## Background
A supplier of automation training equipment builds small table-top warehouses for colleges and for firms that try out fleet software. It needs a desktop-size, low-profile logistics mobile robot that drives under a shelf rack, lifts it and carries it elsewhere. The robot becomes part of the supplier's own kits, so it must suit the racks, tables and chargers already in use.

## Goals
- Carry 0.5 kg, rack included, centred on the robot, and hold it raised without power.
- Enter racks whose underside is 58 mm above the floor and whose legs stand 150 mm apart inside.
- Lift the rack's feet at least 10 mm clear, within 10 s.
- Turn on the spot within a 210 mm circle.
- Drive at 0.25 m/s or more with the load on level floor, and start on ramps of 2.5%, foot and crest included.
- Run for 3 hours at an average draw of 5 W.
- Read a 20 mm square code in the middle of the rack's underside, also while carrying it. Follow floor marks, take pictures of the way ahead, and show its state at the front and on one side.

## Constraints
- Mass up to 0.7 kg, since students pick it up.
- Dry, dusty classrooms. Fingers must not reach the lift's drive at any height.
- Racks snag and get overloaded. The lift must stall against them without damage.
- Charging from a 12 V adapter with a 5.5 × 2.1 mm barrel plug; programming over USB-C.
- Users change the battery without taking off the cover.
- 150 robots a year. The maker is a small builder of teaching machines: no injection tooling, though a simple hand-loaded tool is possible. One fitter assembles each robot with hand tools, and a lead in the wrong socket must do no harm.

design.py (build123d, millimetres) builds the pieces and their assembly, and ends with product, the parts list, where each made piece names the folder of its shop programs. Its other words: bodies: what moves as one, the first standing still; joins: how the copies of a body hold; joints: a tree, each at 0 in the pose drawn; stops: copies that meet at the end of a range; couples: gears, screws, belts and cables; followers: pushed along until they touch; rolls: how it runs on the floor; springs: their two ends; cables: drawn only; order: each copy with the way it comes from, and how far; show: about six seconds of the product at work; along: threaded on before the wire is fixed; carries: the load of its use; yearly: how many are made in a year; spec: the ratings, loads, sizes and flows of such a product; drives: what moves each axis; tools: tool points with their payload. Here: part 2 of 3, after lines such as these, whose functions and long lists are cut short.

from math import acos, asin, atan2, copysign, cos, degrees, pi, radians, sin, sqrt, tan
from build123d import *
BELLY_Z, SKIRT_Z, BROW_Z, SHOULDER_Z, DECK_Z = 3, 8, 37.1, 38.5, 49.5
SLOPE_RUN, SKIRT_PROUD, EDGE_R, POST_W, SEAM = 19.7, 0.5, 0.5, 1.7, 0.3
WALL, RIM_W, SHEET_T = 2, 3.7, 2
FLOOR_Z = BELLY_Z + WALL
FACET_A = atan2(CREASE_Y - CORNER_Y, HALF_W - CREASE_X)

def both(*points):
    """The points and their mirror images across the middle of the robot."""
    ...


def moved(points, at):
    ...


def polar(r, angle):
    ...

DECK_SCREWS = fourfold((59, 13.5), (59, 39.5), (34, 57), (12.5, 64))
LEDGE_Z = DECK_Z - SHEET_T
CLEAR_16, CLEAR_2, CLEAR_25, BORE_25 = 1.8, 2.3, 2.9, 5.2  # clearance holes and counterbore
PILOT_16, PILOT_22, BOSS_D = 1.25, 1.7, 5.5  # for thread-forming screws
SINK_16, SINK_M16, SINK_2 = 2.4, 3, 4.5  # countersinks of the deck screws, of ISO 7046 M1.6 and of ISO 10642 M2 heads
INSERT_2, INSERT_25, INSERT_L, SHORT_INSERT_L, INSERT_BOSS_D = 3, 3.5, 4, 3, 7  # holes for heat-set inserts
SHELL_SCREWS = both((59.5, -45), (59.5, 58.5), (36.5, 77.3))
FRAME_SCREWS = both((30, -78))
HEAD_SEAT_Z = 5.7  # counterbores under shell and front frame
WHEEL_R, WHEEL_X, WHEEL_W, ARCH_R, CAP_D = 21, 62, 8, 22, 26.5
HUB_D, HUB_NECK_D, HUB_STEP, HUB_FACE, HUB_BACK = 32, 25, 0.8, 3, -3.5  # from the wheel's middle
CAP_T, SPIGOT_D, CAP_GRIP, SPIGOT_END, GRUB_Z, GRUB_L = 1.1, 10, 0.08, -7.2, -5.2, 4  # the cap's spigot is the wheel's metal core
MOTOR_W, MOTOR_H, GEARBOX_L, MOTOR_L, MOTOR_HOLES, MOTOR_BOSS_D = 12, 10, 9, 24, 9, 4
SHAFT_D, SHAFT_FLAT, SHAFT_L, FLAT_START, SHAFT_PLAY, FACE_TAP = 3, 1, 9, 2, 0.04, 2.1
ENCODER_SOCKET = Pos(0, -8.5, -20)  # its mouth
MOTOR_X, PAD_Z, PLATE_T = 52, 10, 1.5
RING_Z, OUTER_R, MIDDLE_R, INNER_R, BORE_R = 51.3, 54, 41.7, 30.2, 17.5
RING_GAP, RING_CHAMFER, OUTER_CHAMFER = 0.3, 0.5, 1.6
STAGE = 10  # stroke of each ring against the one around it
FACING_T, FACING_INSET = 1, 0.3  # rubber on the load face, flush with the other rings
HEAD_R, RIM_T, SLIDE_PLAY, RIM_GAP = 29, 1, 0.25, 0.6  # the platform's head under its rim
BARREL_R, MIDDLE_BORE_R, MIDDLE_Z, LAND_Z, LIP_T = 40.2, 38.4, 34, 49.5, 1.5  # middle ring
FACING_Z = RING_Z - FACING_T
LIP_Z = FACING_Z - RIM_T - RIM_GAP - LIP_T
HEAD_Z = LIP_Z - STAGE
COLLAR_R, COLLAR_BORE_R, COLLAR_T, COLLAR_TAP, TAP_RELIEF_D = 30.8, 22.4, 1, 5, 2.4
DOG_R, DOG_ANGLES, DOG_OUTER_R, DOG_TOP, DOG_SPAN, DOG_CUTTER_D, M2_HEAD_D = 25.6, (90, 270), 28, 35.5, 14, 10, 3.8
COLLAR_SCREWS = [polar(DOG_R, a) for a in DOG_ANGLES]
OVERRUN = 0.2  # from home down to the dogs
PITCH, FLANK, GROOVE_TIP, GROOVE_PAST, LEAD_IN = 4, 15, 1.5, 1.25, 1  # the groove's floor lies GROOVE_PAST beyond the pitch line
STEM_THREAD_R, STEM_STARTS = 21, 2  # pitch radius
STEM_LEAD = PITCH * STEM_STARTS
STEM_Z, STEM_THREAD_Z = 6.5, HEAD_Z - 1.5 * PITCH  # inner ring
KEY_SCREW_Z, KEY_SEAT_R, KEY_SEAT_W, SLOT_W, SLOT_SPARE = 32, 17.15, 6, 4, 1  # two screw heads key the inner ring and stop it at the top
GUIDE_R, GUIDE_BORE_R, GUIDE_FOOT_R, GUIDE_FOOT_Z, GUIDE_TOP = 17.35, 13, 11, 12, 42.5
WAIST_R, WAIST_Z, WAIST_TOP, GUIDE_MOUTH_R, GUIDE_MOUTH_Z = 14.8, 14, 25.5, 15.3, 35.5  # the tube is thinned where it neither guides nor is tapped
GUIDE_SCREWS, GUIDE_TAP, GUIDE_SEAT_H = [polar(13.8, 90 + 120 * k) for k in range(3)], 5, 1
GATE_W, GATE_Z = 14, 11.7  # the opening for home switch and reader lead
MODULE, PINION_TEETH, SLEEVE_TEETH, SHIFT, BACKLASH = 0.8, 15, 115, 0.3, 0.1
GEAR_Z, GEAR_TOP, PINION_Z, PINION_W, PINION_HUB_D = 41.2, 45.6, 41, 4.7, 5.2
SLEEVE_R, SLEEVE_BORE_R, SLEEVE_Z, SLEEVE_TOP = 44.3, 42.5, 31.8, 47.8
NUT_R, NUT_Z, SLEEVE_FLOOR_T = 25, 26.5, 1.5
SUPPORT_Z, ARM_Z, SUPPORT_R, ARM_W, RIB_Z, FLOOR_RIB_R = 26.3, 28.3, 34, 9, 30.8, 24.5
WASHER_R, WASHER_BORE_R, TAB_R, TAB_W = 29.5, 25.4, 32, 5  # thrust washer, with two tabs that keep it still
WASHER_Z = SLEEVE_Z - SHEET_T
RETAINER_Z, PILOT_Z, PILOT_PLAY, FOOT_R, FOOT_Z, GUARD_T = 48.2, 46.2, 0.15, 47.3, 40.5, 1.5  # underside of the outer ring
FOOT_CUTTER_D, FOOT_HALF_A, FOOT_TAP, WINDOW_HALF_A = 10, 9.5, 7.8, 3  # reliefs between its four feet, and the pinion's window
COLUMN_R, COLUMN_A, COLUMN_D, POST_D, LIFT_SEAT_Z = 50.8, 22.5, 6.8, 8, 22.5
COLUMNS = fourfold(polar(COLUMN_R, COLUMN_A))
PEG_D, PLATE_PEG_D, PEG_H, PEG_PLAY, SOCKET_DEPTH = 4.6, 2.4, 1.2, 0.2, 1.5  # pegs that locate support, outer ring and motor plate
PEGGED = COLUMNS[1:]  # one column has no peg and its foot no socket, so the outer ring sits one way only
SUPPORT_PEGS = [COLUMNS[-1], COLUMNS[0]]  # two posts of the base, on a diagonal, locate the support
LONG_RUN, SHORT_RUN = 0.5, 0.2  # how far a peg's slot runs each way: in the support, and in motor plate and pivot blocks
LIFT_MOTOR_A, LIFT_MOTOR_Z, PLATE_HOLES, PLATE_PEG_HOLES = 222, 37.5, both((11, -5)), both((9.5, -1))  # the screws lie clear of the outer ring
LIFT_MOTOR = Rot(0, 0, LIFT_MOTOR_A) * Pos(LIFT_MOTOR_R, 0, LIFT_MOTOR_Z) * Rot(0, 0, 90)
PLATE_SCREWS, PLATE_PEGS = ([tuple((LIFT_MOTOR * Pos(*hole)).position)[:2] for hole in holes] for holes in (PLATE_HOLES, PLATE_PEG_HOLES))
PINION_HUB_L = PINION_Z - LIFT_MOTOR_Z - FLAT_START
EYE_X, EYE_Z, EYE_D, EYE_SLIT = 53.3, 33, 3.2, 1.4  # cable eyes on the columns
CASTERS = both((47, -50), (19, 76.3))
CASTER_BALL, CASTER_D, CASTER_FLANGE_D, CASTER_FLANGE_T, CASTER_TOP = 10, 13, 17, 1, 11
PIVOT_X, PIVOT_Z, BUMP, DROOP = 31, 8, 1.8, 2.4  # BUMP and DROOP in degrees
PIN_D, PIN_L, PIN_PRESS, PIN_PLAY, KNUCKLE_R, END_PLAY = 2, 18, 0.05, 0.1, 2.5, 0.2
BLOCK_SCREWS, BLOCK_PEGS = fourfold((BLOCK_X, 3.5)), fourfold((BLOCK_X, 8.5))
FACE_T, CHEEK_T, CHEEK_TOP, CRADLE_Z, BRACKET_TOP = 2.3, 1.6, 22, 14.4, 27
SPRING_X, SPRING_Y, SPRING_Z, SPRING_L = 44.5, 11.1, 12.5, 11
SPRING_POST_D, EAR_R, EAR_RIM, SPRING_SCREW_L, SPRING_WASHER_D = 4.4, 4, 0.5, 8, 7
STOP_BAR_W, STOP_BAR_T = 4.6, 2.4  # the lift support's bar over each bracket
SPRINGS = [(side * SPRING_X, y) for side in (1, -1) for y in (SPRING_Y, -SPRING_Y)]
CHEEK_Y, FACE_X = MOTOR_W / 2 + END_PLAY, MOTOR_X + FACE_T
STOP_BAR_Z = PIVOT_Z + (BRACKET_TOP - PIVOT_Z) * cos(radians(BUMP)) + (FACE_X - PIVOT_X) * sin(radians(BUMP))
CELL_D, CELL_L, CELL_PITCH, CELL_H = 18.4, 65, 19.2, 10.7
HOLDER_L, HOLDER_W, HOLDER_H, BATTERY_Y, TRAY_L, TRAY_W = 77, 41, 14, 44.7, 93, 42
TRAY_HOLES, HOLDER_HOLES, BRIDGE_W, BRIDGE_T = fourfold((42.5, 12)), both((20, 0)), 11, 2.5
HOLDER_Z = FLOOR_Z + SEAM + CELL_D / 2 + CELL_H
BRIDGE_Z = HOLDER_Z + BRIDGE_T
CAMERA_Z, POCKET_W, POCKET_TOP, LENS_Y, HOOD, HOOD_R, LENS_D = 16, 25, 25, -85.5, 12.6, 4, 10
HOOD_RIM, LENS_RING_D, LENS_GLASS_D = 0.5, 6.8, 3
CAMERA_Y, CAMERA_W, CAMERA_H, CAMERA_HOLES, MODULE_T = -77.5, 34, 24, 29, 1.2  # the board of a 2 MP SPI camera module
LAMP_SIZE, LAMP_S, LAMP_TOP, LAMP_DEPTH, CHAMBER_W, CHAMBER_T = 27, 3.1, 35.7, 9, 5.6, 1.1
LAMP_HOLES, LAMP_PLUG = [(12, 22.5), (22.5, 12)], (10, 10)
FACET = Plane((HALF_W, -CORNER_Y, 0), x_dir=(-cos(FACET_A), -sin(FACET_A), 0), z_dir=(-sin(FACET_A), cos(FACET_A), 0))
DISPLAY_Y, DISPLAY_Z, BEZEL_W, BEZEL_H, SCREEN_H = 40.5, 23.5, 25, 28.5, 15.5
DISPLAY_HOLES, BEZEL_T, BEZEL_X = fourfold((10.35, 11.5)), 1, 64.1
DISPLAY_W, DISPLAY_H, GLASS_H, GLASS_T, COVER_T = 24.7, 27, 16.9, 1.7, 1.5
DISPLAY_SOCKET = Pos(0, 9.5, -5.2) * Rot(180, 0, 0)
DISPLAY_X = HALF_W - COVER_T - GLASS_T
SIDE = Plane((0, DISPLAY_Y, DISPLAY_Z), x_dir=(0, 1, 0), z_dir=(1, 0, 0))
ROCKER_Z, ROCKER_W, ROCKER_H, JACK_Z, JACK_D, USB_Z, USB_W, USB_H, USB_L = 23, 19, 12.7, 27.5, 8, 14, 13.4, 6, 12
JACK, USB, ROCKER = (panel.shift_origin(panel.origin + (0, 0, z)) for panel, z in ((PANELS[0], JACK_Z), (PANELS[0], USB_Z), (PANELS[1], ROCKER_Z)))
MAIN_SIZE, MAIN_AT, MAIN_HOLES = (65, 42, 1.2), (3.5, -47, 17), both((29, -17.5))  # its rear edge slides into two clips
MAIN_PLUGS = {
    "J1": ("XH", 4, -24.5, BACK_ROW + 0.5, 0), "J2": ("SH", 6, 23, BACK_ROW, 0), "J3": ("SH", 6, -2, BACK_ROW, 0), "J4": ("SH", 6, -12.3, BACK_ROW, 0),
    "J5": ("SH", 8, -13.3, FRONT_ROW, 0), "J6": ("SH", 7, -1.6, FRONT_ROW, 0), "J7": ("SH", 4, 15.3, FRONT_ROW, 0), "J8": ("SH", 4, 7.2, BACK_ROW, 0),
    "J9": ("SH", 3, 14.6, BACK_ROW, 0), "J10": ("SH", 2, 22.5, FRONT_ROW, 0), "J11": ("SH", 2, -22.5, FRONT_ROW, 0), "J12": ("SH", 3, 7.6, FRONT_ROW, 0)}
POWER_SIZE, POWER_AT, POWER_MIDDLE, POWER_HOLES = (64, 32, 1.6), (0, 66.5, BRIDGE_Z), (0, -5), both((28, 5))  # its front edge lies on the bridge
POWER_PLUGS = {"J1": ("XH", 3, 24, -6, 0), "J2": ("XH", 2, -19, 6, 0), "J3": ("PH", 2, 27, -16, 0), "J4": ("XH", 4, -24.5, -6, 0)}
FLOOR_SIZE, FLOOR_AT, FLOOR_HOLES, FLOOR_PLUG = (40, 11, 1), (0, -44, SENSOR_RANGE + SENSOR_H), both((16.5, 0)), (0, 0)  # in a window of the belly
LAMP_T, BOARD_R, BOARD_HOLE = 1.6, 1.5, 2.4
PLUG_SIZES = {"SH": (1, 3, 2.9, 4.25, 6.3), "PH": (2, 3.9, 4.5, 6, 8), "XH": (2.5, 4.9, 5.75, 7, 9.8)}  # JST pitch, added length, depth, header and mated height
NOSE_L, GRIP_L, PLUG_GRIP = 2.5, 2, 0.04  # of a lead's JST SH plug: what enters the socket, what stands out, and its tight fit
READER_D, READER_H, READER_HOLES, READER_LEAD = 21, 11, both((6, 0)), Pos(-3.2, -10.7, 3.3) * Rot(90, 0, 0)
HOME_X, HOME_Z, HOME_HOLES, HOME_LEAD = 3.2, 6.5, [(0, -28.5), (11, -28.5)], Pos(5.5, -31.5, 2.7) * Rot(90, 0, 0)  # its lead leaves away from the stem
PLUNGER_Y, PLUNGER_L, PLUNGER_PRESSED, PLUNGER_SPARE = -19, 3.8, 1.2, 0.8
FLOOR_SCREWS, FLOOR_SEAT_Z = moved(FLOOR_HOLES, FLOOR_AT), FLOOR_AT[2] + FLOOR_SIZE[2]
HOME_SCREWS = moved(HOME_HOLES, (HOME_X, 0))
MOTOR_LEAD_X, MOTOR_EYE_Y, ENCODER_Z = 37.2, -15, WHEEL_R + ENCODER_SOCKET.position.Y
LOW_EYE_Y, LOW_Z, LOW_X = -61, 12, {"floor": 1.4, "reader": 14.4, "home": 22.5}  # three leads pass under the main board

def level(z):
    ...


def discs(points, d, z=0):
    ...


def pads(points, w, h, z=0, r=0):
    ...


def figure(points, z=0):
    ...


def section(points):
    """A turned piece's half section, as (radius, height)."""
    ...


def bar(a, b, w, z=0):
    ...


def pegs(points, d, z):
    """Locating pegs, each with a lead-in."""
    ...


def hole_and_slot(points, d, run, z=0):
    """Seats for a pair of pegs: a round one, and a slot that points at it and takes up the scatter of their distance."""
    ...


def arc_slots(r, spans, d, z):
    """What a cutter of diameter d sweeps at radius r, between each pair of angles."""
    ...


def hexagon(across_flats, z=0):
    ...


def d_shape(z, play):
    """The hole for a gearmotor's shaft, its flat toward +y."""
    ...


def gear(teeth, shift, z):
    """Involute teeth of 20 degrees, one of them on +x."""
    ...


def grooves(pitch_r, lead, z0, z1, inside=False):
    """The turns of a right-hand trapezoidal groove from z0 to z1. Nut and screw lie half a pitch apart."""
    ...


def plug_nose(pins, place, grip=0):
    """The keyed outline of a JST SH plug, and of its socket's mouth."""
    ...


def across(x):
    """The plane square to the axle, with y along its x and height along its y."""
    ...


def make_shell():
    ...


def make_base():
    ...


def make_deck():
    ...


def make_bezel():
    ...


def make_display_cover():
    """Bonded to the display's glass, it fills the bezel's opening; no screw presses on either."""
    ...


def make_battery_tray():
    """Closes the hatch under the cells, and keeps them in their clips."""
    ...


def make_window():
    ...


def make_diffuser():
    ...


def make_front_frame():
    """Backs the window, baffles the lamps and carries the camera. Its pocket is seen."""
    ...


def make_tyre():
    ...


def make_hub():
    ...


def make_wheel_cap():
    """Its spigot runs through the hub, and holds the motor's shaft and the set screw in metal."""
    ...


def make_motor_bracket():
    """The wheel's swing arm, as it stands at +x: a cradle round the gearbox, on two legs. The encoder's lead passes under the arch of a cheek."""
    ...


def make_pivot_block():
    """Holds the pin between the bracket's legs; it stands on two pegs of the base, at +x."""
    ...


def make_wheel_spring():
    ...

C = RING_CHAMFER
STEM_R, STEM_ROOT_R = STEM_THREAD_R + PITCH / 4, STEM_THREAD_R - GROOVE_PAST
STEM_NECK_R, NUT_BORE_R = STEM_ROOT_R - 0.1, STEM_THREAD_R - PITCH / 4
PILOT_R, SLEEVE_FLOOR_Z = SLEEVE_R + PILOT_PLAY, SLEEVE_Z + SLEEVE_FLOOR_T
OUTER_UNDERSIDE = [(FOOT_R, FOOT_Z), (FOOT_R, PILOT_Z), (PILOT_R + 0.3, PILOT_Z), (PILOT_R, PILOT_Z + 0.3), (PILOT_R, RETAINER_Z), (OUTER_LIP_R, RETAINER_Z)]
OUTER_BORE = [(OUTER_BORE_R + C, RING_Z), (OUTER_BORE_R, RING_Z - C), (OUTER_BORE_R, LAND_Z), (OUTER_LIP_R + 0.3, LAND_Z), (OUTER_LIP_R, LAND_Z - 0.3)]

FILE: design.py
OUTER_EDGE = [(OUTER_R - OUTER_CHAMFER, RING_Z), (OUTER_R, RING_Z - OUTER_CHAMFER)]
FOOT_CUTTER_R, WINDOW_R = FOOT_R + GUARD_T + FOOT_CUTTER_D / 2, FOOT_R + GUARD_T / 2
FOOT_GAPS = [(a + FOOT_HALF_A, b - FOOT_HALF_A) for a, b in ((-COLUMN_A, COLUMN_A), (COLUMN_A, 180 - COLUMN_A), (180 - COLUMN_A, 180 + COLUMN_A), (180 + COLUMN_A, 360 - COLUMN_A))]
WINDOW = (LIFT_MOTOR_A - WINDOW_HALF_A, LIFT_MOTOR_A + WINDOW_HALF_A)


def make_outer_ring():
    """Keeps the sleeve down, guides its rim, guards its teeth and seats the middle ring. Its underside is."""
    with BuildPart() as ring:
        revolve(section([*OUTER_UNDERSIDE, *OUTER_BORE[::-1], *OUTER_EDGE, (OUTER_R, FOOT_Z)]))
        # of the skirt, four feet and a thin guard remain; the guard is open only at the pinion
        extrude(arc_slots(FOOT_CUTTER_R, FOOT_GAPS, FOOT_CUTTER_D, FOOT_Z), LEDGE_Z - FOOT_Z, dir=(0, 0, 1), mode=Mode.SUBTRACT)
        extrude(arc_slots(WINDOW_R, [WINDOW], FOOT_CUTTER_D, FOOT_Z), PILOT_Z - FOOT_Z, dir=(0, 0, 1), mode=Mode.SUBTRACT)
        extrude(discs(PEGGED, PEG_D + PEG_PLAY, FOOT_Z), SOCKET_DEPTH, mode=Mode.SUBTRACT)
        extrude(discs(COLUMNS, 2.5, FOOT_Z), FOOT_TAP, mode=Mode.SUBTRACT)
        extrude(discs(COLUMNS, 2.05, FOOT_Z), FOOT_TAP + 0.8, mode=Mode.SUBTRACT)
    return ring.part


MIDDLE_LIP_R, MIDDLE_RECESS_R = HEAD_R + SLIDE_PLAY, INNER_R + RING_GAP
MIDDLE_OUTSIDE = [(BARREL_R - C, MIDDLE_Z), (BARREL_R, MIDDLE_Z + C), (BARREL_R, LAND_Z), (MIDDLE_R, LAND_Z), (MIDDLE_R, RING_Z - C), (MIDDLE_R - C, RING_Z)]
MIDDLE_HOLLOW = [(MIDDLE_BORE_R, MIDDLE_Z), (MIDDLE_BORE_R, LIP_Z), (MIDDLE_LIP_R, LIP_Z)]
MIDDLE_RECESS = [(MIDDLE_RECESS_R + C, RING_Z), (MIDDLE_RECESS_R, RING_Z - C), (MIDDLE_RECESS_R, LIP_Z + LIP_T), (MIDDLE_LIP_R + 0.3, LIP_Z + LIP_T), (MIDDLE_LIP_R, LIP_Z + LIP_T - 0.3)]


def make_middle_ring():
    """The telescope's jacket: smooth and closed, it keeps dirt and fingers from the thread."""
    with BuildPart() as ring:
        revolve(section([*MIDDLE_OUTSIDE, *MIDDLE_RECESS, *MIDDLE_HOLLOW[::-1]]))
    return ring.part


# The thread's outline: both ends chamfered to below the root, then the relief up to the head.
STEM_BLANK = [(STEM_NECK_R, STEM_Z), (STEM_R, STEM_Z + LEAD_IN), (STEM_R, STEM_THREAD_Z - LEAD_IN), (STEM_NECK_R, STEM_THREAD_Z), (STEM_NECK_R, HEAD_Z)]
HEAD_OUTSIDE = [(HEAD_R - C, HEAD_Z), (HEAD_R, HEAD_Z + C), (HEAD_R, FACING_Z - RIM_T), (INNER_R, FACING_Z - RIM_T), (INNER_R, FACING_Z)]


def make_inner_ring():
    """The platform. Its threaded stem is."""
    with BuildPart() as ring:
        revolve(section([(BORE_R + 0.4, STEM_Z), *STEM_BLANK, (BORE_R, HEAD_Z), (BORE_R, STEM_Z + 0.4)]))
        for turn in grooves(STEM_THREAD_R, STEM_LEAD, STEM_Z, STEM_THREAD_Z):
            add(turn, mode=Mode.SUBTRACT)
        revolve(section([(BORE_R, HEAD_Z), *HEAD_OUTSIDE, (BORE_R, FACING_Z)]))
        extrude(bar((0, KEY_SCREW_Z - 2 * STAGE), (0, KEY_SCREW_Z + SLOT_SPARE), SLOT_W, Plane.YZ), INNER_R, both=True, mode=Mode.SUBTRACT)
        extrude(pads([(0, -STEM_THREAD_R)], GATE_W, GATE_W, STEM_Z), GATE_Z - STEM_Z, mode=Mode.SUBTRACT)
        # the collar's screw holes are tapped from the top, where the facing covers them
        extrude(discs(COLLAR_SCREWS, 2, HEAD_Z), COLLAR_TAP, mode=Mode.SUBTRACT)
        extrude(discs(COLLAR_SCREWS, TAP_RELIEF_D, HEAD_Z + COLLAR_TAP), FACING_Z - HEAD_Z, mode=Mode.SUBTRACT)
    return ring.part


def make_platform_facing():
    with BuildPart() as facing:
        extrude(discs([(0, 0)], 2 * (INNER_R - FACING_INSET)), FACING_T)
        Hole(BORE_R + FACING_INSET)
    return facing.part


def make_lift_collar():
    with BuildPart() as collar:
        extrude(discs([(0, 0)], 2 * COLLAR_R), COLLAR_T)
        Hole(COLLAR_BORE_R)
        with Locations(COLLAR_SCREWS):
            Hole(CLEAR_2 / 2)
    return collar.part


# The nut's outline, from the top down, both ends countersunk past the root.
NUT_MOUTH_R = STEM_THREAD_R + GROOVE_PAST + 0.25
NUT_BLANK = [(NUT_MOUTH_R, SLEEVE_FLOOR_Z), (NUT_BORE_R, SLEEVE_FLOOR_Z - LEAD_IN), (NUT_BORE_R, NUT_Z + LEAD_IN), (NUT_MOUTH_R, NUT_Z)]
# Each gap between the dogs begins where a screw's head lies in its round end once the platform has overrun.
DOG_FACE_A = degrees(2 * asin((DOG_CUTTER_D - M2_HEAD_D) / 4 / DOG_R)) - OVERRUN * 360 / STEM_LEAD
DOG_GAPS = [(a + DOG_FACE_A, a + DOG_FACE_A + 180 - DOG_SPAN - degrees(DOG_CUTTER_D / DOG_R)) for a in DOG_ANGLES]


def make_drive_sleeve():
    with BuildPart() as nut:
        revolve(section([*NUT_BLANK, (NUT_R - C, NUT_Z), (NUT_R, NUT_Z + C), (NUT_R, SLEEVE_FLOOR_Z)]))
        for turn in grooves(STEM_THREAD_R, STEM_LEAD, NUT_Z, SLEEVE_FLOOR_Z, inside=True):
            add(turn, mode=Mode.SUBTRACT)
    with BuildPart() as teeth:
        extrude(gear(SLEEVE_TEETH, -SHIFT, GEAR_Z), GEAR_TOP - GEAR_Z, dir=(0, 0, 1))
        extrude(discs([(0, 0)], 2 * SLEEVE_R - 1, GEAR_Z), GEAR_TOP - GEAR_Z, mode=Mode.SUBTRACT)
    with BuildPart() as dogs:
        revolve(section([(NUT_MOUTH_R, SLEEVE_FLOOR_Z), (DOG_OUTER_R, SLEEVE_FLOOR_Z), (DOG_OUTER_R, DOG_TOP), (NUT_MOUTH_R, DOG_TOP)]))
        extrude(arc_slots(DOG_R, DOG_GAPS, DOG_CUTTER_D, SLEEVE_FLOOR_Z), DOG_TOP - SLEEVE_FLOOR_Z, dir=(0, 0, 1), mode=Mode.SUBTRACT)
    with BuildPart() as sleeve:
        revolve(section([(NUT_R, SLEEVE_Z), (SLEEVE_R - C, SLEEVE_Z), (SLEEVE_R, SLEEVE_Z + C), (SLEEVE_R, SLEEVE_TOP - 0.3), (SLEEVE_R - 0.3, SLEEVE_TOP),
                         (SLEEVE_BORE_R, SLEEVE_TOP), (SLEEVE_BORE_R, SLEEVE_FLOOR_Z), (NUT_R, SLEEVE_FLOOR_Z)]))
        add([nut.part, teeth.part, dogs.part])
    return sleeve.part


def make_pinion():
    """Its hub stops where the shaft's flat ends."""
    with BuildPart() as pinion:
        extrude(gear(PINION_TEETH, SHIFT, 0), PINION_W, dir=(0, 0, 1))
        extrude(discs([(0, 0)], PINION_HUB_D), -PINION_HUB_L)
        extrude(d_shape(-PINION_HUB_L, SHAFT_PLAY), PINION_HUB_L + PINION_W, mode=Mode.SUBTRACT)
    return pinion.part


GUIDE_WAIST = [(GUIDE_R, WAIST_Z - C), (GUIDE_R - C, WAIST_Z), (WAIST_R, WAIST_Z), (WAIST_R, WAIST_TOP), (GUIDE_R - C, WAIST_TOP), (GUIDE_R, WAIST_TOP + C)]
GUIDE_OUTSIDE = [(GUIDE_R - 0.3, FLOOR_Z), (GUIDE_R, FLOOR_Z + 0.3), *GUIDE_WAIST, (GUIDE_R, GUIDE_TOP - C), (GUIDE_R - C, GUIDE_TOP)]
GUIDE_INSIDE = [(GUIDE_MOUTH_R + 0.3, GUIDE_TOP), (GUIDE_MOUTH_R, GUIDE_TOP - 0.3), (GUIDE_MOUTH_R, GUIDE_MOUTH_Z), (GUIDE_BORE_R, GUIDE_MOUTH_Z),
                (GUIDE_BORE_R, GUIDE_FOOT_Z), (GUIDE_FOOT_R, GUIDE_FOOT_Z), (GUIDE_FOOT_R, FLOOR_Z + 0.3), (GUIDE_FOOT_R + 0.3, FLOOR_Z)]


def make_guide_tube():
    with BuildPart() as tube:
        revolve(section(GUIDE_OUTSIDE + GUIDE_INSIDE))
        for side in (1, -1):
            extrude(pads([(0, KEY_SCREW_Z)], GUIDE_R, KEY_SEAT_W, across(side * KEY_SEAT_R)), side, mode=Mode.SUBTRACT)
        extrude(discs([(0, KEY_SCREW_Z)], 2, Plane.YZ), GUIDE_R, both=True, mode=Mode.SUBTRACT)
        extrude(discs(GUIDE_SCREWS, 2, FLOOR_Z), GUIDE_TAP, mode=Mode.SUBTRACT)
        extrude(discs(GUIDE_SCREWS, 1.6, FLOOR_Z), GUIDE_TAP + 0.8, mode=Mode.SUBTRACT)
        extrude(pads([(0, -GUIDE_R)], GATE_W, 2 * GUIDE_R - 2, FLOOR_Z), GUIDE_FOOT_Z + 0.5 - FLOOR_Z, mode=Mode.SUBTRACT)
    return tube.part


def washer_outline(z, grow=0):
    with BuildSketch(level(z)) as outline:
        Circle(WASHER_R + grow)
        RectangleRounded(TAB_W + 2 * grow, 2 * (TAB_R + grow), 1)
    return outline.sketch


def make_lift_support():
    with BuildPart() as support:
        extrude(discs([(0, 0)], 2 * SUPPORT_R, SUPPORT_Z), RIB_Z - SUPPORT_Z)
        # ribbed arms to the columns and to the motor's posts
        for x, y in COLUMNS + PLATE_SCREWS:
            extrude(bar((x / 2, y / 2), (x, y), ARM_W if (x, y) in COLUMNS else BOSS_D, SUPPORT_Z), ARM_Z - SUPPORT_Z)
            extrude(bar(polar(SUPPORT_R - WALL, degrees(atan2(y, x))), (x, y), 2 * WALL if (x, y) in COLUMNS else WALL, ARM_Z), RIB_Z - ARM_Z)
        extrude(bar(COLUMNS[-1], PLATE_SCREWS[-1], WALL, SUPPORT_Z), LIFT_MOTOR_Z - 1 - SUPPORT_Z)
        extrude(discs(COLUMNS, COLUMN_D, ARM_Z), FOOT_Z - ARM_Z)
        for screw, peg in zip(PLATE_SCREWS, PLATE_PEGS):
            extrude(bar(screw, peg, BOSS_D - 0.5, SUPPORT_Z), LIFT_MOTOR_Z - SUPPORT_Z)
        extrude(discs(PLATE_SCREWS, PILOT_22, LIFT_MOTOR_Z), -6.5, mode=Mode.SUBTRACT)
        # pegs for outer ring and motor plate: this one piece sets the mesh
        add([pegs(PEGGED, PEG_D, FOOT_Z), pegs(PLATE_PEGS, PLATE_PEG_D, LIFT_MOTOR_Z)])
        # bars that tie the columns together, and stop the motor brackets
        extrude(pads(both((FACE_X - STOP_BAR_W / 2, 0)), STOP_BAR_W, 2 * COLUMNS[0][1], STOP_BAR_Z), STOP_BAR_T)
        # open cable eyes
        for y in (COLUMNS[0][1], -COLUMNS[0][1]):
            eye = Plane.XZ.offset(-y)
            extrude(pads(both((EYE_X - 0.6, EYE_Z)), 6.8, 6, eye, 1), 1.5, both=True)
            extrude(discs(both((EYE_X, EYE_Z)), EYE_D, eye), 1.5, both=True, mode=Mode.SUBTRACT)
            extrude(pads(both((EYE_X, EYE_Z + 2)), EYE_SLIT, 4, eye), 1.5, both=True, mode=Mode.SUBTRACT)
        extrude(discs(COLUMNS, CLEAR_25, SUPPORT_Z), FOOT_Z + PEG_H - SUPPORT_Z, mode=Mode.SUBTRACT)
        extrude(hole_and_slot(SUPPORT_PEGS, PEG_D + PEG_PLAY, LONG_RUN, SUPPORT_Z), SOCKET_DEPTH, mode=Mode.SUBTRACT)
        # bore round the nut, the thrust washer's seat, and room over the wheel motors
        Hole(NUT_R + 0.7)
        extrude(washer_outline(WASHER_Z, SEAM), RIB_Z - WASHER_Z, mode=Mode.SUBTRACT)
        extrude(pads([(0, 0)], 2 * SUPPORT_R + 1, MOTOR_W + 1, SUPPORT_Z), SEAM, mode=Mode.SUBTRACT)
    return support.part


def make_thrust_washer():
    with BuildPart() as washer:
        extrude(washer_outline(0), SHEET_T)
        Hole(WASHER_BORE_R)
    return washer.part


def make_motor_plate():
    """Two pegs of the support locate it, and take the force of the teeth."""
    ear_x, ear_y = PLATE_HOLES[0]
    half = [(ear_x + 3.5, ear_y - 3.5), (ear_x + 3.5, ear_y + 4), (MOTOR_W / 2 + 3, MOTOR_H / 2 - 0.5)]
    with BuildPart() as plate:
        with BuildSketch() as outline:
            add(figure([*half, *[(-x, y) for x, y in half[::-1]]]))
            fillet(outline.vertices(), 2.5)
        extrude(amount=PLATE_T)
        Hole(MOTOR_BOSS_D / 2 + 0.1)
        with Locations(both((MOTOR_HOLES / 2, 0))):
            Hole(CLEAR_16 / 2)
        with Locations(PLATE_HOLES):
            Hole(CLEAR_25 / 2)
        extrude(hole_and_slot(PLATE_PEG_HOLES, PLATE_PEG_D + PEG_PLAY, SHORT_RUN), PLATE_T, mode=Mode.SUBTRACT)
    return plate.part


# ================================================================ circuit boards, bare
def bare_board(size, holes, middle=(0, 0), hole=BOARD_HOLE):
    with BuildPart() as board:
        extrude(pads([middle], *size[:2], r=BOARD_R), size[2])
        with Locations(holes):
            Hole(hole / 2)
    return board.part


def make_main_board():
    return bare_board(MAIN_SIZE, MAIN_HOLES)


def make_power_board():
    return bare_board(POWER_SIZE, POWER_HOLES, POWER_MIDDLE)


def make_floor_board():
    return bare_board(FLOOR_SIZE, FLOOR_HOLES)


def make_lamp_board():
    """Symmetric about its diagonal, so that one board serves both corners."""
    return bare_board((LAMP_SIZE, LAMP_SIZE, LAMP_T), LAMP_HOLES, (LAMP_SIZE / 2, LAMP_SIZE / 2), CLEAR_16)


# ================================================================ bought units, to their catalogue sizes
def make_gearmotor():
    with BuildPart() as motor:
        extrude(pads([(0, 0)], MOTOR_W, MOTOR_H, r=0.5), -GEARBOX_L)
        with BuildSketch(Plane.XY.offset(-GEARBOX_L)):
            Circle(MOTOR_W / 2)
            Rectangle(MOTOR_W, MOTOR_H, mode=Mode.INTERSECT)
        extrude(amount=GEARBOX_L - MOTOR_L)
        extrude(discs([(0, 0)], MOTOR_BOSS_D), 0.7)
        # encoder board, its magnet's cover and its socket
        extrude(pads([(0, -3)], MOTOR_W, MOTOR_H + 6, -MOTOR_L, 1), -MODULE_T)
        extrude(discs([(0, 0)], 9, -MOTOR_L - MODULE_T), -3.5)
        add(ENCODER_SOCKET * make_header(6, MOTOR_L + ENCODER_SOCKET.position.Z))
        extrude(discs([(0, 0)], SHAFT_D + 0.04, 0.7), -7.2, mode=Mode.SUBTRACT)
        extrude(discs(both((MOTOR_HOLES / 2, 0)), 1.6), -FACE_TAP, mode=Mode.SUBTRACT)
    return motor.part


def make_motor_shaft():
    with BuildPart() as shaft:
        revolve(section([(0, -6.4), (SHAFT_D / 2, -6.4), (SHAFT_D / 2, SHAFT_L - 0.3), (SHAFT_D / 2 - 0.3, SHAFT_L), (0, SHAFT_L)]))
        extrude(pads([(0, SHAFT_FLAT + 1)], SHAFT_D, 2, FLAT_START), SHAFT_L, mode=Mode.SUBTRACT)
    return shaft.part


def make_caster_housing():
    with BuildPart() as housing:
        revolve(section([(0, 2), (CASTER_D / 2 - 1, 2), (CASTER_D / 2, 3), (CASTER_D / 2, FLOOR_Z), (CASTER_FLANGE_D / 2, FLOOR_Z), (CASTER_FLANGE_D / 2, FLOOR_Z + CASTER_FLANGE_T),
                         (CASTER_D / 2, FLOOR_Z + CASTER_FLANGE_T), (CASTER_D / 2, CASTER_TOP), (0, CASTER_TOP)]))
        with Locations((0, 0, CASTER_BALL / 2)):
            Sphere(CASTER_BALL / 2 + 0.05, mode=Mode.SUBTRACT)
    return housing.part


def make_ball(d):
    with BuildPart() as ball:
        Sphere(d / 2)
    return ball.part

def make_cell():
    with BuildPart() as cell:
        r = CELL_D / 2
        revolve(section([(0, 0), (r - 0.4, 0), (r, 0.5), (r, CELL_L - 1.7), (r - 0.4, CELL_L - 1.2), (3.3, CELL_L - 1.2), (3.3, CELL_L), (0, CELL_L)]))
    return cell.part


def make_cell_holder():
    cells = both((CELL_PITCH / 2, CELL_H))
    with BuildPart() as holder:
        extrude(pads([(0, 0)], HOLDER_L, HOLDER_W, r=1), HOLDER_H)
        extrude(discs(cells, CELL_D + 0.3, Plane.YZ), CELL_L / 2 + 2.5, both=True, mode=Mode.SUBTRACT)
        for side in (1, -1):  # contacts
            extrude(pads(cells, 6, 6, across(side * CELL_L / 2)), side * 2.5)
        extrude(discs(HOLDER_HOLES, 2), 4.8, mode=Mode.SUBTRACT)
    return holder.part


def make_camera():
    """The board's face lies on z = 0, the lens looks along +z."""
    reach = CAMERA_Y - LENS_Y
    with BuildPart() as camera:
        extrude(pads([(0, 0)], CAMERA_W, CAMERA_H, r=1), -MODULE_T)
        with Locations(both((CAMERA_HOLES / 2, 0))):
            Hole(CLEAR_16 / 2)
        with BuildSketch():
            RectangleRounded(HOOD, HOOD, HOOD_R, rotation=45)
        extrude(amount=reach - 1)
        with BuildSketch(Plane.XY.offset(reach - 1)):
            RectangleRounded(HOOD - 2 * HOOD_RIM, HOOD - 2 * HOOD_RIM, HOOD_R - HOOD_RIM, rotation=45)
        extrude(amount=-1, mode=Mode.SUBTRACT)
        # barrel, retaining ring and domed glass
        with BuildSketch(Plane.XZ):
            with BuildLine():
                Polyline((0, reach - 0.5), (0, 0), (LENS_D / 2, 0), (LENS_D / 2, reach), (LENS_D / 2 - HOOD_RIM, reach), (LENS_RING_D / 2, reach - 0.3),
                         (LENS_RING_D / 2, reach - 0.6), (LENS_GLASS_D / 2, reach - 0.9))
                TangentArc((0, reach - 0.5), (LENS_GLASS_D / 2, reach - 0.9), tangent=(1, 0))
            make_face()
        revolve()
        extrude(pads([(0, CAMERA_H / 2 - 3.5)], 11, 5, -MODULE_T), -3)  # eight pins
    return camera.part


def make_display():
    with BuildPart() as display:
        extrude(pads([(0, 0)], DISPLAY_W, DISPLAY_H, r=1), -MODULE_T)
        with Locations(DISPLAY_HOLES):
            Hole(CLEAR_16 / 2 + 0.1)
        extrude(pads([(0, 0)], DISPLAY_W, GLASS_H), GLASS_T)
        add(DISPLAY_SOCKET * make_header(4, -DISPLAY_SOCKET.position.Z))
    return display.part


def make_code_reader():
    with BuildPart() as reader:
        r = READER_D / 2
        revolve(section([(0, 0), (r, 0), (r, READER_H - 0.5), (r - 0.5, READER_H), (r - 2, READER_H), (4, READER_H - 2), (0, READER_H - 1.5)]))
        extrude(pads([(0, 0)], 6, 3, Plane(READER_LEAD)), -3)  # the lead's soldered end
        extrude(discs(READER_HOLES, 2), 4.8, mode=Mode.SUBTRACT)
    return reader.part


def make_home_switch():
    with BuildPart() as switch:
        extrude(figure([(-3, -14.5), (3, -14.5), (3, -22.1), (14, -22.1), (14, -31.5), (-3, -31.5)]), MODULE_T)
        with Locations(HOME_HOLES):
            Hole(BOARD_HOLE / 2)
        extrude(pads([(0, PLUNGER_Y - 0.5)], 4.8, 8.6, MODULE_T), 3)
        extrude(pads([(0, 0)], 4, 3, Plane(HOME_LEAD)), -3)  # the lead's soldered end
        extrude(pads([(0, PLUNGER_Y)], 2.1, 1.3, GATE_Z - PLUNGER_L - PLUNGER_SPARE - 0.1 - HOME_Z), PLUNGER_L, mode=Mode.SUBTRACT)
    return switch.part


def make_plunger():
    with BuildPart() as plunger:
        extrude(pads([(0, 0)], 2, 1.2), -PLUNGER_L)
    return plunger.part


def make_plug(family, pins):
    """A keyed JST header with its plug mated."""
    pitch, more, depth, header, mated = PLUG_SIZES[family]
    length = (pins - 1) * pitch + more
    with BuildPart() as plug:
        extrude(pads([(0, 0)], length, depth), header)
        extrude(pads([(0, 0)], length - 0.8, depth - 0.6, header), mated - header)
        extrude(pads([(0, depth / 2 - 0.3)], pitch, 0.6, header), mated - header)
    return plug.part


def make_header(pins, high=PLUG_SIZES["SH"][3]):
    """A JST SH socket, its mouth on z = 0."""
    with BuildPart(mode=Mode.PRIVATE) as header:
        extrude(pads([(0, 0)], pins + 2, 3), -high)
        extrude(plug_nose(pins, Location()), -NOSE_L, mode=Mode.SUBTRACT)
    return header.part


def make_lead_plug(pins):
    with BuildPart() as plug:
        extrude(pads([(0, 0)], pins + 2, 2.8), GRIP_L)
        extrude(plug_nose(pins, Location(), PLUG_GRIP), -NOSE_L)
    return plug.part


def make_rocker():
    with BuildPart() as rocker:
        extrude(pads([(0, 0)], ROCKER_W, ROCKER_H), -11)
        extrude(pads([(0, 0)], 21, 15, r=0.5), 2)
        extrude(figure([(-8.3, 2), (8.3, 2), (8.3, 5.1), (0, 3.1), (-8.3, 3.1)], Plane.XZ), 5, both=True)
        extrude(pads(both((3.5, 0)), 0.8, 4.8, -11), -6.1)
        for side in (1, -1):  # sprung barbs
            x = side * ROCKER_W / 2
            extrude(figure([(x, -WALL - 0.05), (x + side * 0.6, -WALL - 0.05), (x, -7)], Plane.XZ), 2, both=True)
    return rocker.part


def make_jack():
    with BuildPart() as jack:
        revolve(section([(2.8, 2), (5, 2), (5, 0), (JACK_D / 2, 0), (JACK_D / 2, -8), (3.25, -8), (3.25, -13), (0, -13), (0, 0.5), (1.05, 0.5), (1.05, -7), (2.8, -7)]))
    return jack.part


def make_usb_socket():
    """Its long side lies along y; the mouth is USB Type-C, 8.34 x 2.56."""
    with BuildPart() as socket:
        extrude(pads([(0, 0)], USB_H, USB_W), -USB_L)
        extrude(pads([(0, 0)], USB_H + 2, USB_W + 2.6, r=1.5), 1.5)
        extrude(bar((0, -2.89), (0, 2.89), 2.56, 1.5), -6.2, mode=Mode.SUBTRACT)
        extrude(pads([(0, 0)], 0.7, 6.7, -4.7), 4.5)
        for side in (1, -1):  # sprung barbs
            x = side * USB_H / 2
            extrude(figure([(x, -WALL - 0.05), (x + side * 0.6, -WALL - 0.05), (x, -7)], Plane.XZ), 2, both=True)
    return socket.part


def make_cap_screw(d, length, head, key):
    with BuildPart() as screw:
        revolve(section([(0, -length), (d / 2 - 0.2, -length), (d / 2, 0.2 - length), (d / 2, 0), (head / 2, 0), (head / 2, d - 0.15), (head / 2 - 0.15, d), (0, d)]))
        extrude(hexagon(key, d), -0.55 * d, mode=Mode.SUBTRACT)
    return screw.part


def make_sunk_screw(d, length, head, key=None):
    """With a hexagon socket, or without a key a cross recess."""
    with BuildPart() as screw:
        revolve(section([(0, -length), (d / 2 - 0.2, -length), (d / 2, 0.2 - length), (d / 2, (d - head) / 2), (head / 2, 0), (0, 0)]))
        for recess in [hexagon(key)] if key else [pads([(0, 0)], 0.75 * d, d / 5), pads([(0, 0)], d / 5, 0.75 * d)]:
            extrude(recess, -0.4 * d, mode=Mode.SUBTRACT)
    return screw.part


def make_pan_screw(d, length, head, high, point):
    with BuildPart() as screw:
        revolve(section([(0, -length), (max(d / 2 - point / 2, 0.2), -length), (d / 2, point - length), (d / 2, 0), (head / 2, 0), (head / 2, high / 2), (head / 3, high), (0, high)]))
        for w, h in ((d, d / 4), (d / 4, d)):
            extrude(pads([(0, 0)], w, h, high), -0.6 * high, mode=Mode.SUBTRACT)
    return screw.part


def make_washer_screw():
    """A thread-forming screw with a captive washer, whose underside is z = 0."""
    with BuildPart() as screw:
        extrude(discs([(0, 0)], SPRING_WASHER_D), 0.5)
        add(Pos(0, 0, 0.5) * make_pan_screw(2.2, SPRING_SCREW_L + 0.5, 4.2, 1.8, 1.8))
    return screw.part


def make_pin():
    with BuildPart() as pin:
        extrude(discs([(0, 0)], PIN_D), PIN_L)
        chamfer(pin.edges().filter_by(GeomType.CIRCLE), 0.2)
    return pin.part


def make_nut(d, across_flats, high):
    with BuildPart() as nut:
        extrude(hexagon(across_flats), high)
        Hole(d / 2)
    return nut.part


def make_insert(d, length=INSERT_L):
    with BuildPart() as insert:
        extrude(discs([(0, 0)], d + 1), -length)
        Hole(d / 2)
    return insert.part


def make_set_screw():
    with BuildPart() as screw:
        revolve(section([(0, -GRUB_L), (0.75, -GRUB_L), (1, 0.25 - GRUB_L), (1, 0), (0, 0)]))
        extrude(hexagon(0.9), -1.5, mode=Mode.SUBTRACT)
    return screw.part


# ================================================================ places
FLIP = Rot(180, 0, 0)
SIDES = [Rot(0, 0, 0), Rot(0, 0, 180)]
AXLE = [side * Location(Plane((0, 0, WHEEL_R), x_dir=(0, 1, 0), z_dir=(1, 0, 0))) for side in SIDES]
DRIVE_MOTORS = [axle * Pos(0, 0, MOTOR_X) for axle in AXLE]
FLAT_DOWN = Rot(0, 0, 180)  # the set screws face the floor
WHEELS = [axle * Pos(0, 0, WHEEL_X) * FLAT_DOWN for axle in AXLE]
MOTORS = [*DRIVE_MOTORS, LIFT_MOTOR]
PINION_TURN = Rot(0, 0, 90)  # a tooth toward the sleeve
SLEEVE_TURN = LIFT_MOTOR_A % (360 / SLEEVE_TEETH) - 180 / SLEEVE_TEETH  # how far the sleeve's nearest gap lies off the line of centres
PINION_PLACE = LIFT_MOTOR * PINION_TURN * Rot(0, 0, SLEEVE_TURN * SLEEVE_TEETH / PINION_TEETH)
HOLDER = Pos(0, BATTERY_Y, HOLDER_Z) * FLIP
CAMERA = Location(Plane((0, CAMERA_Y, CAMERA_Z), x_dir=(1, 0, 0), z_dir=(0, -1, 0)))


def on_facet(side, s, z, depth, x_dir=None):
    """A place on a front facet, its z pointing outward."""
    at, along = FACET.from_local_coords((s, z, depth)), FACET.x_dir
    return Location(Plane((side * at.X, at.Y, at.Z), x_dir=x_dir or (side * along.X, along.Y, 0), z_dir=(side * sin(FACET_A), -cos(FACET_A), 0)))


LAMPS = [on_facet(1, LAMP_S, LAMP_TOP, LAMP_DEPTH + LAMP_T), on_facet(-1, LAMP_S, LAMP_TOP, LAMP_DEPTH + LAMP_T, (0, 0, -1))]
DIFFUSERS = [Location(FACET), on_facet(-1, 0, 0, SHEET_T)]
PLUGS = {  # where each plug stands: (family, pins, place)
    **{f"main {ref}": (f, n, Pos(*MAIN_AT) * Pos(x, y, MAIN_SIZE[2]) * Rot(0, 0, a)) for ref, (f, n, x, y, a) in MAIN_PLUGS.items()},
    **{f"power {ref}": (f, n, Pos(*POWER_AT) * Pos(x, y, POWER_SIZE[2]) * Rot(0, 0, a)) for ref, (f, n, x, y, a) in POWER_PLUGS.items()},
    **{f"lamp{k + 1} J1": ("SH", 2, lamp * Pos(*LAMP_PLUG) * FLIP) for k, lamp in enumerate(LAMPS)}}
DISPLAY, READER, HOME = Location(SIDE.offset(DISPLAY_X)), Pos(0, 0, FLOOR_Z), Pos(HOME_X, 0, HOME_Z)
SOCKETS = {  # the far ends of the leads that are plugged in steps of their own: (pins, the socket's mouth)
    **{name: (6, motor * ENCODER_SOCKET) for name, motor in zip(("left", "right", "lift"), MOTORS)},
    "floor": (7, Pos(*FLOOR_AT) * Pos(*FLOOR_PLUG, FLOOR_SIZE[2] + PLUG_SIZES["SH"][3])),
    "display": (4, DISPLAY * DISPLAY_SOCKET)}


def plugs(family, pins):
    plug = make_plug(family, pins)
    return [place * plug for f, n, place in PLUGS.values() if (f, n) == (family, pins)]


def lead_plugs(pins):
    plug = make_lead_plug(pins)
    return [place * plug for n, place in SOCKETS.values() if n == pins]


def above(points, z):
    return [Pos(x, y, z) for x, y in points]


def below(points, z):
    return [Pos(x, y, z) * FLIP for x, y in points]


if __name__ == "__main__":
    gearmotor, shaft, bracket = make_gearmotor(), make_motor_shaft(), make_motor_bracket()
    tyre, hub, wheel_cap = make_tyre(), make_hub(), make_wheel_cap()
    housing, caster_ball = make_caster_housing(), make_ball(CASTER_BALL)
    pivot_block, pivot_pin, block_screw = make_pivot_block(), make_pin(), make_sunk_screw(2.2, 6.5, SINK_2)
    wheel_spring, spring_screw = make_wheel_spring(), make_washer_screw()
    diffuser, lamp_board, cell, collar_screw = make_diffuser(), make_lamp_board(), make_cell(), make_cap_screw(2, 5, M2_HEAD_D, 1.5)
    deck_screw, sunk_screw = make_sunk_screw(1.6, 6, SINK_16), make_sunk_screw(2, 6, SINK_2, 1.3)
    display_screw, body_screw, lift_screw = make_pan_screw(1.6, 6, 3.2, 1.3, 0.3), make_cap_screw(2.5, 6, 4.5, 2), make_cap_screw(2.5, 25, 4.5, 2)
    gearbox_screw, key_screw, set_screw = make_sunk_screw(1.6, 4, SINK_M16), make_cap_screw(2, 4, M2_HEAD_D, 1.5), make_set_screw()
    face_screw, small_screw = make_pan_screw(1.6, 3, 3.2, 1.3, 0.3), make_pan_screw(1.6, 5, 3, 1.3, 1.3)
    board_screw, short_screw = make_pan_screw(2.2, 6.5, 4.2, 1.8, 1.8), make_pan_screw(2, 4, 4, 1.6, 0.3)
    short_insert, small_insert, large_insert, display_nut = make_insert(2, SHORT_INSERT_L), make_insert(2), make_insert(2.5), make_nut(1.6, 3.2, 1.3)
    tray_holes = moved(TRAY_HOLES, (0, BATTERY_Y))
    assembly = Compound(children=[
        Location() * make_base(),  # Base-1
        Location() * make_shell(),  # Shell-1
        Pos(0, 0, LEDGE_Z) * make_deck(),  # Deck-1
        *[place * deck_screw for place in above(DECK_SCREWS, DECK_Z)],  # Deck screw
        *[place * body_screw for place in below(SHELL_SCREWS + FRAME_SCREWS, HEAD_SEAT_Z)],  # Body screw
        *[place * large_insert for place in below(SHELL_SCREWS + FRAME_SCREWS, SKIRT_Z)],  # Body insert
        Location(SIDE.offset(BEZEL_X)) * make_bezel(),  # Display bezel-1
        DISPLAY * make_display(),  # Display-1
        Location(SIDE.offset(DISPLAY_X + GLASS_T)) * make_display_cover(),  # Display cover-1
        *[Location(SIDE) * place * display_screw for place in above(DISPLAY_HOLES, BEZEL_X + BEZEL_T)],  # Display screw
        *[Location(SIDE) * place * display_nut for place in below(DISPLAY_HOLES, DISPLAY_X - MODULE_T)],  # Display nut
        Location(ROCKER) * make_rocker(),  # Stop switch-1
        Location(JACK) * make_jack(),  # Charge socket-1
        Location(JACK.offset(-WALL)) * FLIP * make_nut(JACK_D, 13, 4),  # Socket nut-1
        Location(USB) * make_usb_socket(),  # USB socket-1
        Location() * make_front_frame(),  # Front frame-1
        Location() * make_window(),  # Window-1
        *[place * diffuser for place in DIFFUSERS],  # Diffuser
        *[place * lamp_board for place in LAMPS],  # Lamp board
        CAMERA * make_camera(),  # Camera-1
        *[lamp * place * small_screw for lamp in LAMPS for place in below(LAMP_HOLES, 0)],  # Front screw
        *[CAMERA * place * small_screw for place in below(both((CAMERA_HOLES / 2, 0)), -MODULE_T)],  # Front screw
        *[place * gearmotor for place in MOTORS],  # Gearmotor
        *[place * shaft for place in (*[motor * FLAT_DOWN for motor in DRIVE_MOTORS], PINION_PLACE)],  # Motor shaft
        *[LIFT_MOTOR * place * face_screw for place in above(both((MOTOR_HOLES / 2, 0)), PLATE_T)],  # Motor screw
        *[motor * place * gearbox_screw for motor in DRIVE_MOTORS for place in above(both((MOTOR_HOLES / 2, 0)), FACE_T)],  # Gearbox screw
        *[side * bracket for side in SIDES],  # Motor bracket
        *[side * pivot_block for side in SIDES],  # Pivot block
        *[side * Pos(PIVOT_X, PIN_L / 2, PIVOT_Z) * Rot(90, 0, 0) * pivot_pin for side in SIDES],  # Pivot pin
        *[place * block_screw for place in below(BLOCK_SCREWS, BELLY_Z)],  # Block screw
        *[place * wheel_spring for place in above(SPRINGS, SPRING_Z)],  # Wheel spring
        *[place * spring_screw for place in above(SPRINGS, SPRING_Z + SPRING_L)],  # Spring screw
        *[place * board_screw for place in above(PLATE_SCREWS, LIFT_MOTOR_Z + PLATE_T)],  # Plate screw
        *[place * hub for place in WHEELS],  # Hub
        *[place * tyre for place in WHEELS],  # Tyre
        *[place * Pos(0, 0, HUB_FACE) * wheel_cap for place in WHEELS],  # Wheel cap
        *[place * Pos(0, SHAFT_FLAT + GRUB_L, GRUB_Z) * Rot(-90, 0, 0) * set_screw for place in WHEELS],  # Set screw
        *[place * housing for place in above(CASTERS, 0)],  # Caster housing
        *[place * caster_ball for place in above(CASTERS, CASTER_BALL / 2)],  # Caster ball
        *[place * small_insert for place in below(tray_holes, FLOOR_Z)],  # Base insert
        Location() * make_lift_support(),  # Lift support-1
        Pos(0, 0, WASHER_Z) * make_thrust_washer(),  # Thrust washer-1
        Location() * make_drive_sleeve(),  # Drive sleeve-1
        Location() * make_outer_ring(),  # Outer ring-1
        Location() * make_middle_ring(),  # Middle ring-1
        Location() * make_inner_ring(),  # Inner ring-1
        Pos(0, 0, FACING_Z) * make_platform_facing(),  # Platform facing-1
        Pos(0, 0, HEAD_Z - COLLAR_T) * make_lift_collar(),  # Lift collar-1
        *[place * collar_screw for place in below(COLLAR_SCREWS, HEAD_Z - COLLAR_T)],  # Collar screw
        Location() * make_guide_tube(),  # Guide tube-1
        *[side * Pos(KEY_SEAT_R, 0, KEY_SCREW_Z) * Rot(0, 90, 0) * key_screw for side in SIDES],  # Key screw
        *[place * sunk_screw for place in below(GUIDE_SCREWS + READER_HOLES, BELLY_Z)],  # Floor screw
        *[place * lift_screw for place in below(COLUMNS, LIFT_SEAT_Z)],  # Lift screw
        LIFT_MOTOR * make_motor_plate(),  # Motor plate-1
        PINION_PLACE * Pos(0, 0, PINION_Z - LIFT_MOTOR_Z) * make_pinion(),  # Pinion-1
        HOME * make_home_switch(),  # Home switch-1
        Pos(HOME_X, PLUNGER_Y, GATE_Z) * make_plunger(),  # Switch plunger-1
        READER * make_code_reader(),  # Code reader-1
        Pos(0, BATTERY_Y, FLOOR_Z) * FLIP * make_battery_tray(),  # Battery tray-1
        HOLDER * make_cell_holder(),  # Cell holder-1
        *[HOLDER * side * Pos(-CELL_L / 2, CELL_PITCH / 2, CELL_H) * Rot(0, 90, 0) * cell for side in SIDES],  # Cell
        *[place * sunk_screw for place in below(tray_holes, BELLY_Z)],  # Tray screw
        *[place * sunk_screw for place in above(moved(HOLDER_HOLES, (0, BATTERY_Y)), BRIDGE_Z)],  # Holder screw
        Pos(*MAIN_AT) * make_main_board(),  # Main board-1
        Pos(*POWER_AT) * make_power_board(),  # Power board-1
        Pos(*FLOOR_AT) * make_floor_board(),  # Floor board-1
        *[Pos(*MAIN_AT) * place * board_screw for place in above(MAIN_HOLES, MAIN_SIZE[2])],  # Board screw
        *[Pos(*POWER_AT) * place * board_screw for place in above(POWER_HOLES, POWER_SIZE[2])],  # Board screw
        *[place * short_screw for place in below(FLOOR_SCREWS, FLOOR_AT[2])],  # Sensor screw
        *[place * short_screw for place in above(HOME_SCREWS, HOME_Z + MODULE_T)],  # Sensor screw
        *[place * short_insert for place in below(FLOOR_SCREWS, FLOOR_SEAT_Z) + above(HOME_SCREWS, HOME_Z)],  # Sensor insert
        *plugs("SH", 2),  # Plug SH2
        *plugs("SH", 3),  # Plug SH3
        *plugs("SH", 4),  # Plug SH4
        *plugs("SH", 6),  # Plug SH6
        *plugs("SH", 7),  # Plug SH7
        *plugs("SH", 8),  # Plug SH8
        *plugs("PH", 2),  # Plug PH2
        *plugs("XH", 2),  # Plug XH2
        *plugs("XH", 3),  # Plug XH3
        *plugs("XH", 4),  # Plug XH4
        SOCKETS["floor"][1] * make_header(7),  # Header SH7-1
        *lead_plugs(4),  # Lead plug SH4
        *lead_plugs(6),  # Lead plug SH6
        *lead_plugs(7),  # Lead plug SH7
    ])


# ================================================================ leads
def copies(name, first, last=None):
    return [f"{name}-{k}" for k in (range(first, last + 1) if last else range(1, first + 1))]


def lead(cores, colour, *corners, heavy=False, on="frame"):
    """A wire or a flat lead along straight runs, its corners rounded to more than three thicknesses. It starts on the body "on"."""
    d = WIRE if cores == 1 or heavy else RIBBON
    points = [Vector(c) for c in corners]
    ways = [(b - a).normalized() for a, b in zip(points, points[1:])]
    through = [(points[0], ways[0])]
    for corner, come, go in zip(points[1:], ways, ways[1:]):
        reach = 3.15 * d * tan(radians(come.get_angle(go)) / 2)
        through += [(corner - come * reach, come), (corner + go * reach, go)]
    through.append((points[-1], ways[-1]))
    kept = [(p, w) for k, (p, w) in enumerate(through) if k == len(through) - 1 or ((through[k + 1][0] - p).length > 0.3 or k == 0) and not (k == 1 and (p - points[0]).length < 0.3)]
    return {"d": d, "cores": cores, "finish": f"{colour} plastic", "through": [["frame" if k else on, [round(v, 2) for v in p], [round(v, 3) for v in w]] for k, (p, w) in enumerate(kept)]}


def at(place, *point):
    return tuple((place * Pos(*point)).position)


def plug_top(name, along=0, out=0):
    family, _, place = PLUGS[name]
    return at(place, along, 0, PLUG_SIZES[family][-1] + out)


def into(name, z, along=0):
    """The last two corners of a lead that drops into a plug from height z."""
    x, y, top = plug_top(name, along)
    return (x, y, z), (x, y, top)


def from_panel(colour, fitting, start, bend, plug, along):
    """A wire from a fitting in a rear panel: out of its terminal to the bend, up, and over to the power board."""
    out, z = at(Location(fitting), *bend), plug_top(plug, out=4)[2]
    return lead(1, colour, at(Location(fitting), *start), out, (*out[:2], z), *into(plug, z, along))


def out_of(socket, run=0):
    """Where a lead leaves its plug in that socket, or so far beyond."""
    return at(SOCKETS[socket][1], 0, 0, GRIP_L + run)


def under_board(name, plug):
    """The last corners of a lead that runs through its eye under the main board, up the board's front edge and back into a plug."""
    x = LOW_X[name]
    return (x, LOW_EYE_Y + 5, LOW_Z), (x, RISER_Y, LOW_Z), (x, RISER_Y, HOP_Z), *[(x, RISER_Y + 7, HOP_Z)] * (name != "floor"), *into(plug, HOP_Z)


def under_lift(plug):
    """The last corners of a lead that runs forward under the lift and hops into a plug of the main board's back row."""
    x = plug_top(plug)[0]
    return (x, -40, RUN_Z), (x, -50, HOP_Z), *into(plug, HOP_Z)


def through_eyes(side, z, plug):
    """The last corners of a lead that runs forward through both eyes of one side."""
    return (side * EYE_X, 26, z), (side * EYE_X, -46, z), *into(plug, z)


RUN_Z, HOP_Z, HIGH_Z = 24, 28.5, 43  # heights of the runs under the lift, into the main board and over the power board
RISER_Y, UNDER_BOARD_Z, RIBBON, WIRE = -71.5, MAIN_AT[2] - 1.2, 1, 1.2
LOOP_X, LOOP_Y, LOOP_Z = 45.5, (29, 52), (12.5, 41)  # the display's service loop: 100 mm of lead lie free behind the rear eye
CAMERA_PLUG, BATTERY_LEAD = at(CAMERA, 0, CAMERA_H / 2 - 1, -2.7), (HOLDER_L / 2 - 2, plug_top("power J1")[1] + 2)
CABLES = [  # only the display's lead joins base and shell
    lead(3, "red", (*BATTERY_LEAD, HOLDER_Z), (*BATTERY_LEAD, HIGH_Z), *into("power J1", HIGH_Z), heavy=True),
    from_panel("red", ROCKER, (3.5, -2.4, -15.5), (3.5, -6.5, -15.5), "power J2", -1.25), from_panel("red", ROCKER, (-3.5, -2.4, -15.5), (-3.5, -8.5, -15.5), "power J2", 1.25),
    from_panel("red", JACK, (0, 1.5, -13), (0, 1.5, -19), "power J3", -1), from_panel("black", JACK, (0, -1.5, -13), (0, -1.5, -19), "power J3", 1),
    lead(4, "red", *into("power J4", HIGH_Z)[::-1], (-32, 50, HIGH_Z), (-EYE_X, 34, EYE_Z), *through_eyes(-1, EYE_Z, "main J1")[1:], heavy=True),
    lead(3, "black", at(Location(USB), 0, 0, -USB_L), at(Location(USB), 0, 0, -USB_L - 3), (EYE_X, 48, USB_Z + 3), *through_eyes(1, EYE_Z - 0.7, "main J12")),
    *[lead(6, "white", out_of(name), *[(side * MOTOR_LEAD_X, y, z) for y, z in ((0, ENCODER_Z), (MOTOR_EYE_Y - 5, ENCODER_Z), (MOTOR_EYE_Y - 5, RUN_Z))], *under_lift(plug), on=f"{name} bracket")
      for name, side, plug in (("left", 1, "main J2"), ("right", -1, "main J3"))],
    lead(6, "white", out_of("lift"), (*out_of("lift")[:2], RUN_Z), (-38, -50, RUN_Z), (-24, -50, RUN_Z), (-14, -51, HOP_Z), *into("main J4", HOP_Z)),
    lead(8, "grey", CAMERA_PLUG, (*CAMERA_PLUG[:2], HOP_Z + 2), *into("main J5", HOP_Z + 2)),
    lead(6, "grey", out_of("floor"), (*out_of("floor")[:2], UNDER_BOARD_Z), (0, -49, UNDER_BOARD_Z), *under_board("floor", "main J6")),
    lead(4, "blue", out_of("display"), *[(LOOP_X, y, z) for y, z in ((DISPLAY_Y, EYE_Z), (DISPLAY_Y, LOOP_Z[1]), (LOOP_Y[1], LOOP_Z[1]), (LOOP_Y[1], LOOP_Z[0]), (LOOP_Y[0], LOOP_Z[0]))],
         (LOOP_X + 1, LOOP_Y[0] + 4, EYE_Z + 0.7), *through_eyes(1, EYE_Z + 0.7, "main J7")),
    lead(4, "blue", at(READER * READER_LEAD, 0, 0, 0), at(READER * READER_LEAD, 0, 0, 23), (7, -40, LOW_Z), *under_board("reader", "main J8")),
    lead(2, "green", at(HOME * HOME_LEAD, 0, 0, 0), at(HOME * HOME_LEAD, 0, 0, 4), (15, -42, LOW_Z), *under_board("home", "main J9")),
    *[lead(2, "yellow", plug_top(lamp), plug_top(lamp, out=4), (plug_top(plug)[0] + side * 8, -63, HOP_Z + 1), *into(plug, HOP_Z + 1))
      for lamp, side, plug in (("lamp1 J1", 1, "main J10"), ("lamp2 J1", -1, "main J11"))]]


# ================================================================ product
def made(name, material, finish, **more):
    return {name: {"folder": name.lower().replace(" ", "_"), "material": material, "finish": finish, **more}}


def bought(name, unit, finish, material, grams, **more):
    return {name: {"bought": unit, "finish": finish, "material": material, "grams": grams, **more}}


def tapped(d, pitch, holes, z0, z1):
    return [{"male": False, "d": d, "pitch": pitch, "from": [x, y, z0], "to": [x, y, z1]} for x, y in holes]


def put(names, way=None, travel=60, **more):
    return {"put": [names] if isinstance(names, str) else names, **({"from": [round(v, 4) for v in way], "travel": travel} if way else {}), **more}


def group(name, *steps):
    return {"group": name, "steps": list(steps)}


def axis_of(place, way=1):
    return tuple(Plane(place).z_dir * way)


def plugs_on(*boards):
    """The copies of the plugs that stand on these boards."""
    names, seen = [], []
    for key, (family, pins, _) in PLUGS.items():
        seen.append((family, pins))
        names += [f"Plug {family}{pins}-{seen.count((family, pins))}"] * (key.split()[0] in boards)
    return names


def joint(name, kind, on, moves, point, axis, **more):
    return {"name": name, "type": kind, "on": on, "moves": moves, "at": [round(v, 3) for v in point], "axis": list(axis), **more}


def lead_plug(socket):
    """The copy of the plug in that socket."""
    pins = SOCKETS[socket][0]
    return f"Lead plug SH{pins}-{[name for name, (n, _) in SOCKETS.items() if n == pins].index(socket) + 1}"


def plug_in(socket):
    return put(lead_plug(socket), axis_of(SOCKETS[socket][1]), 12)


UP, DOWN, ALONG_AXLE = (0, 0, 1), (0, 0, -1), (1, 0, 0)
YELLOW, GREY, RING_GREY, DARK = "#e2b02c paint", "#6b6b6d paint", "#7d7f80 plastic", "#3a3a3c plastic"
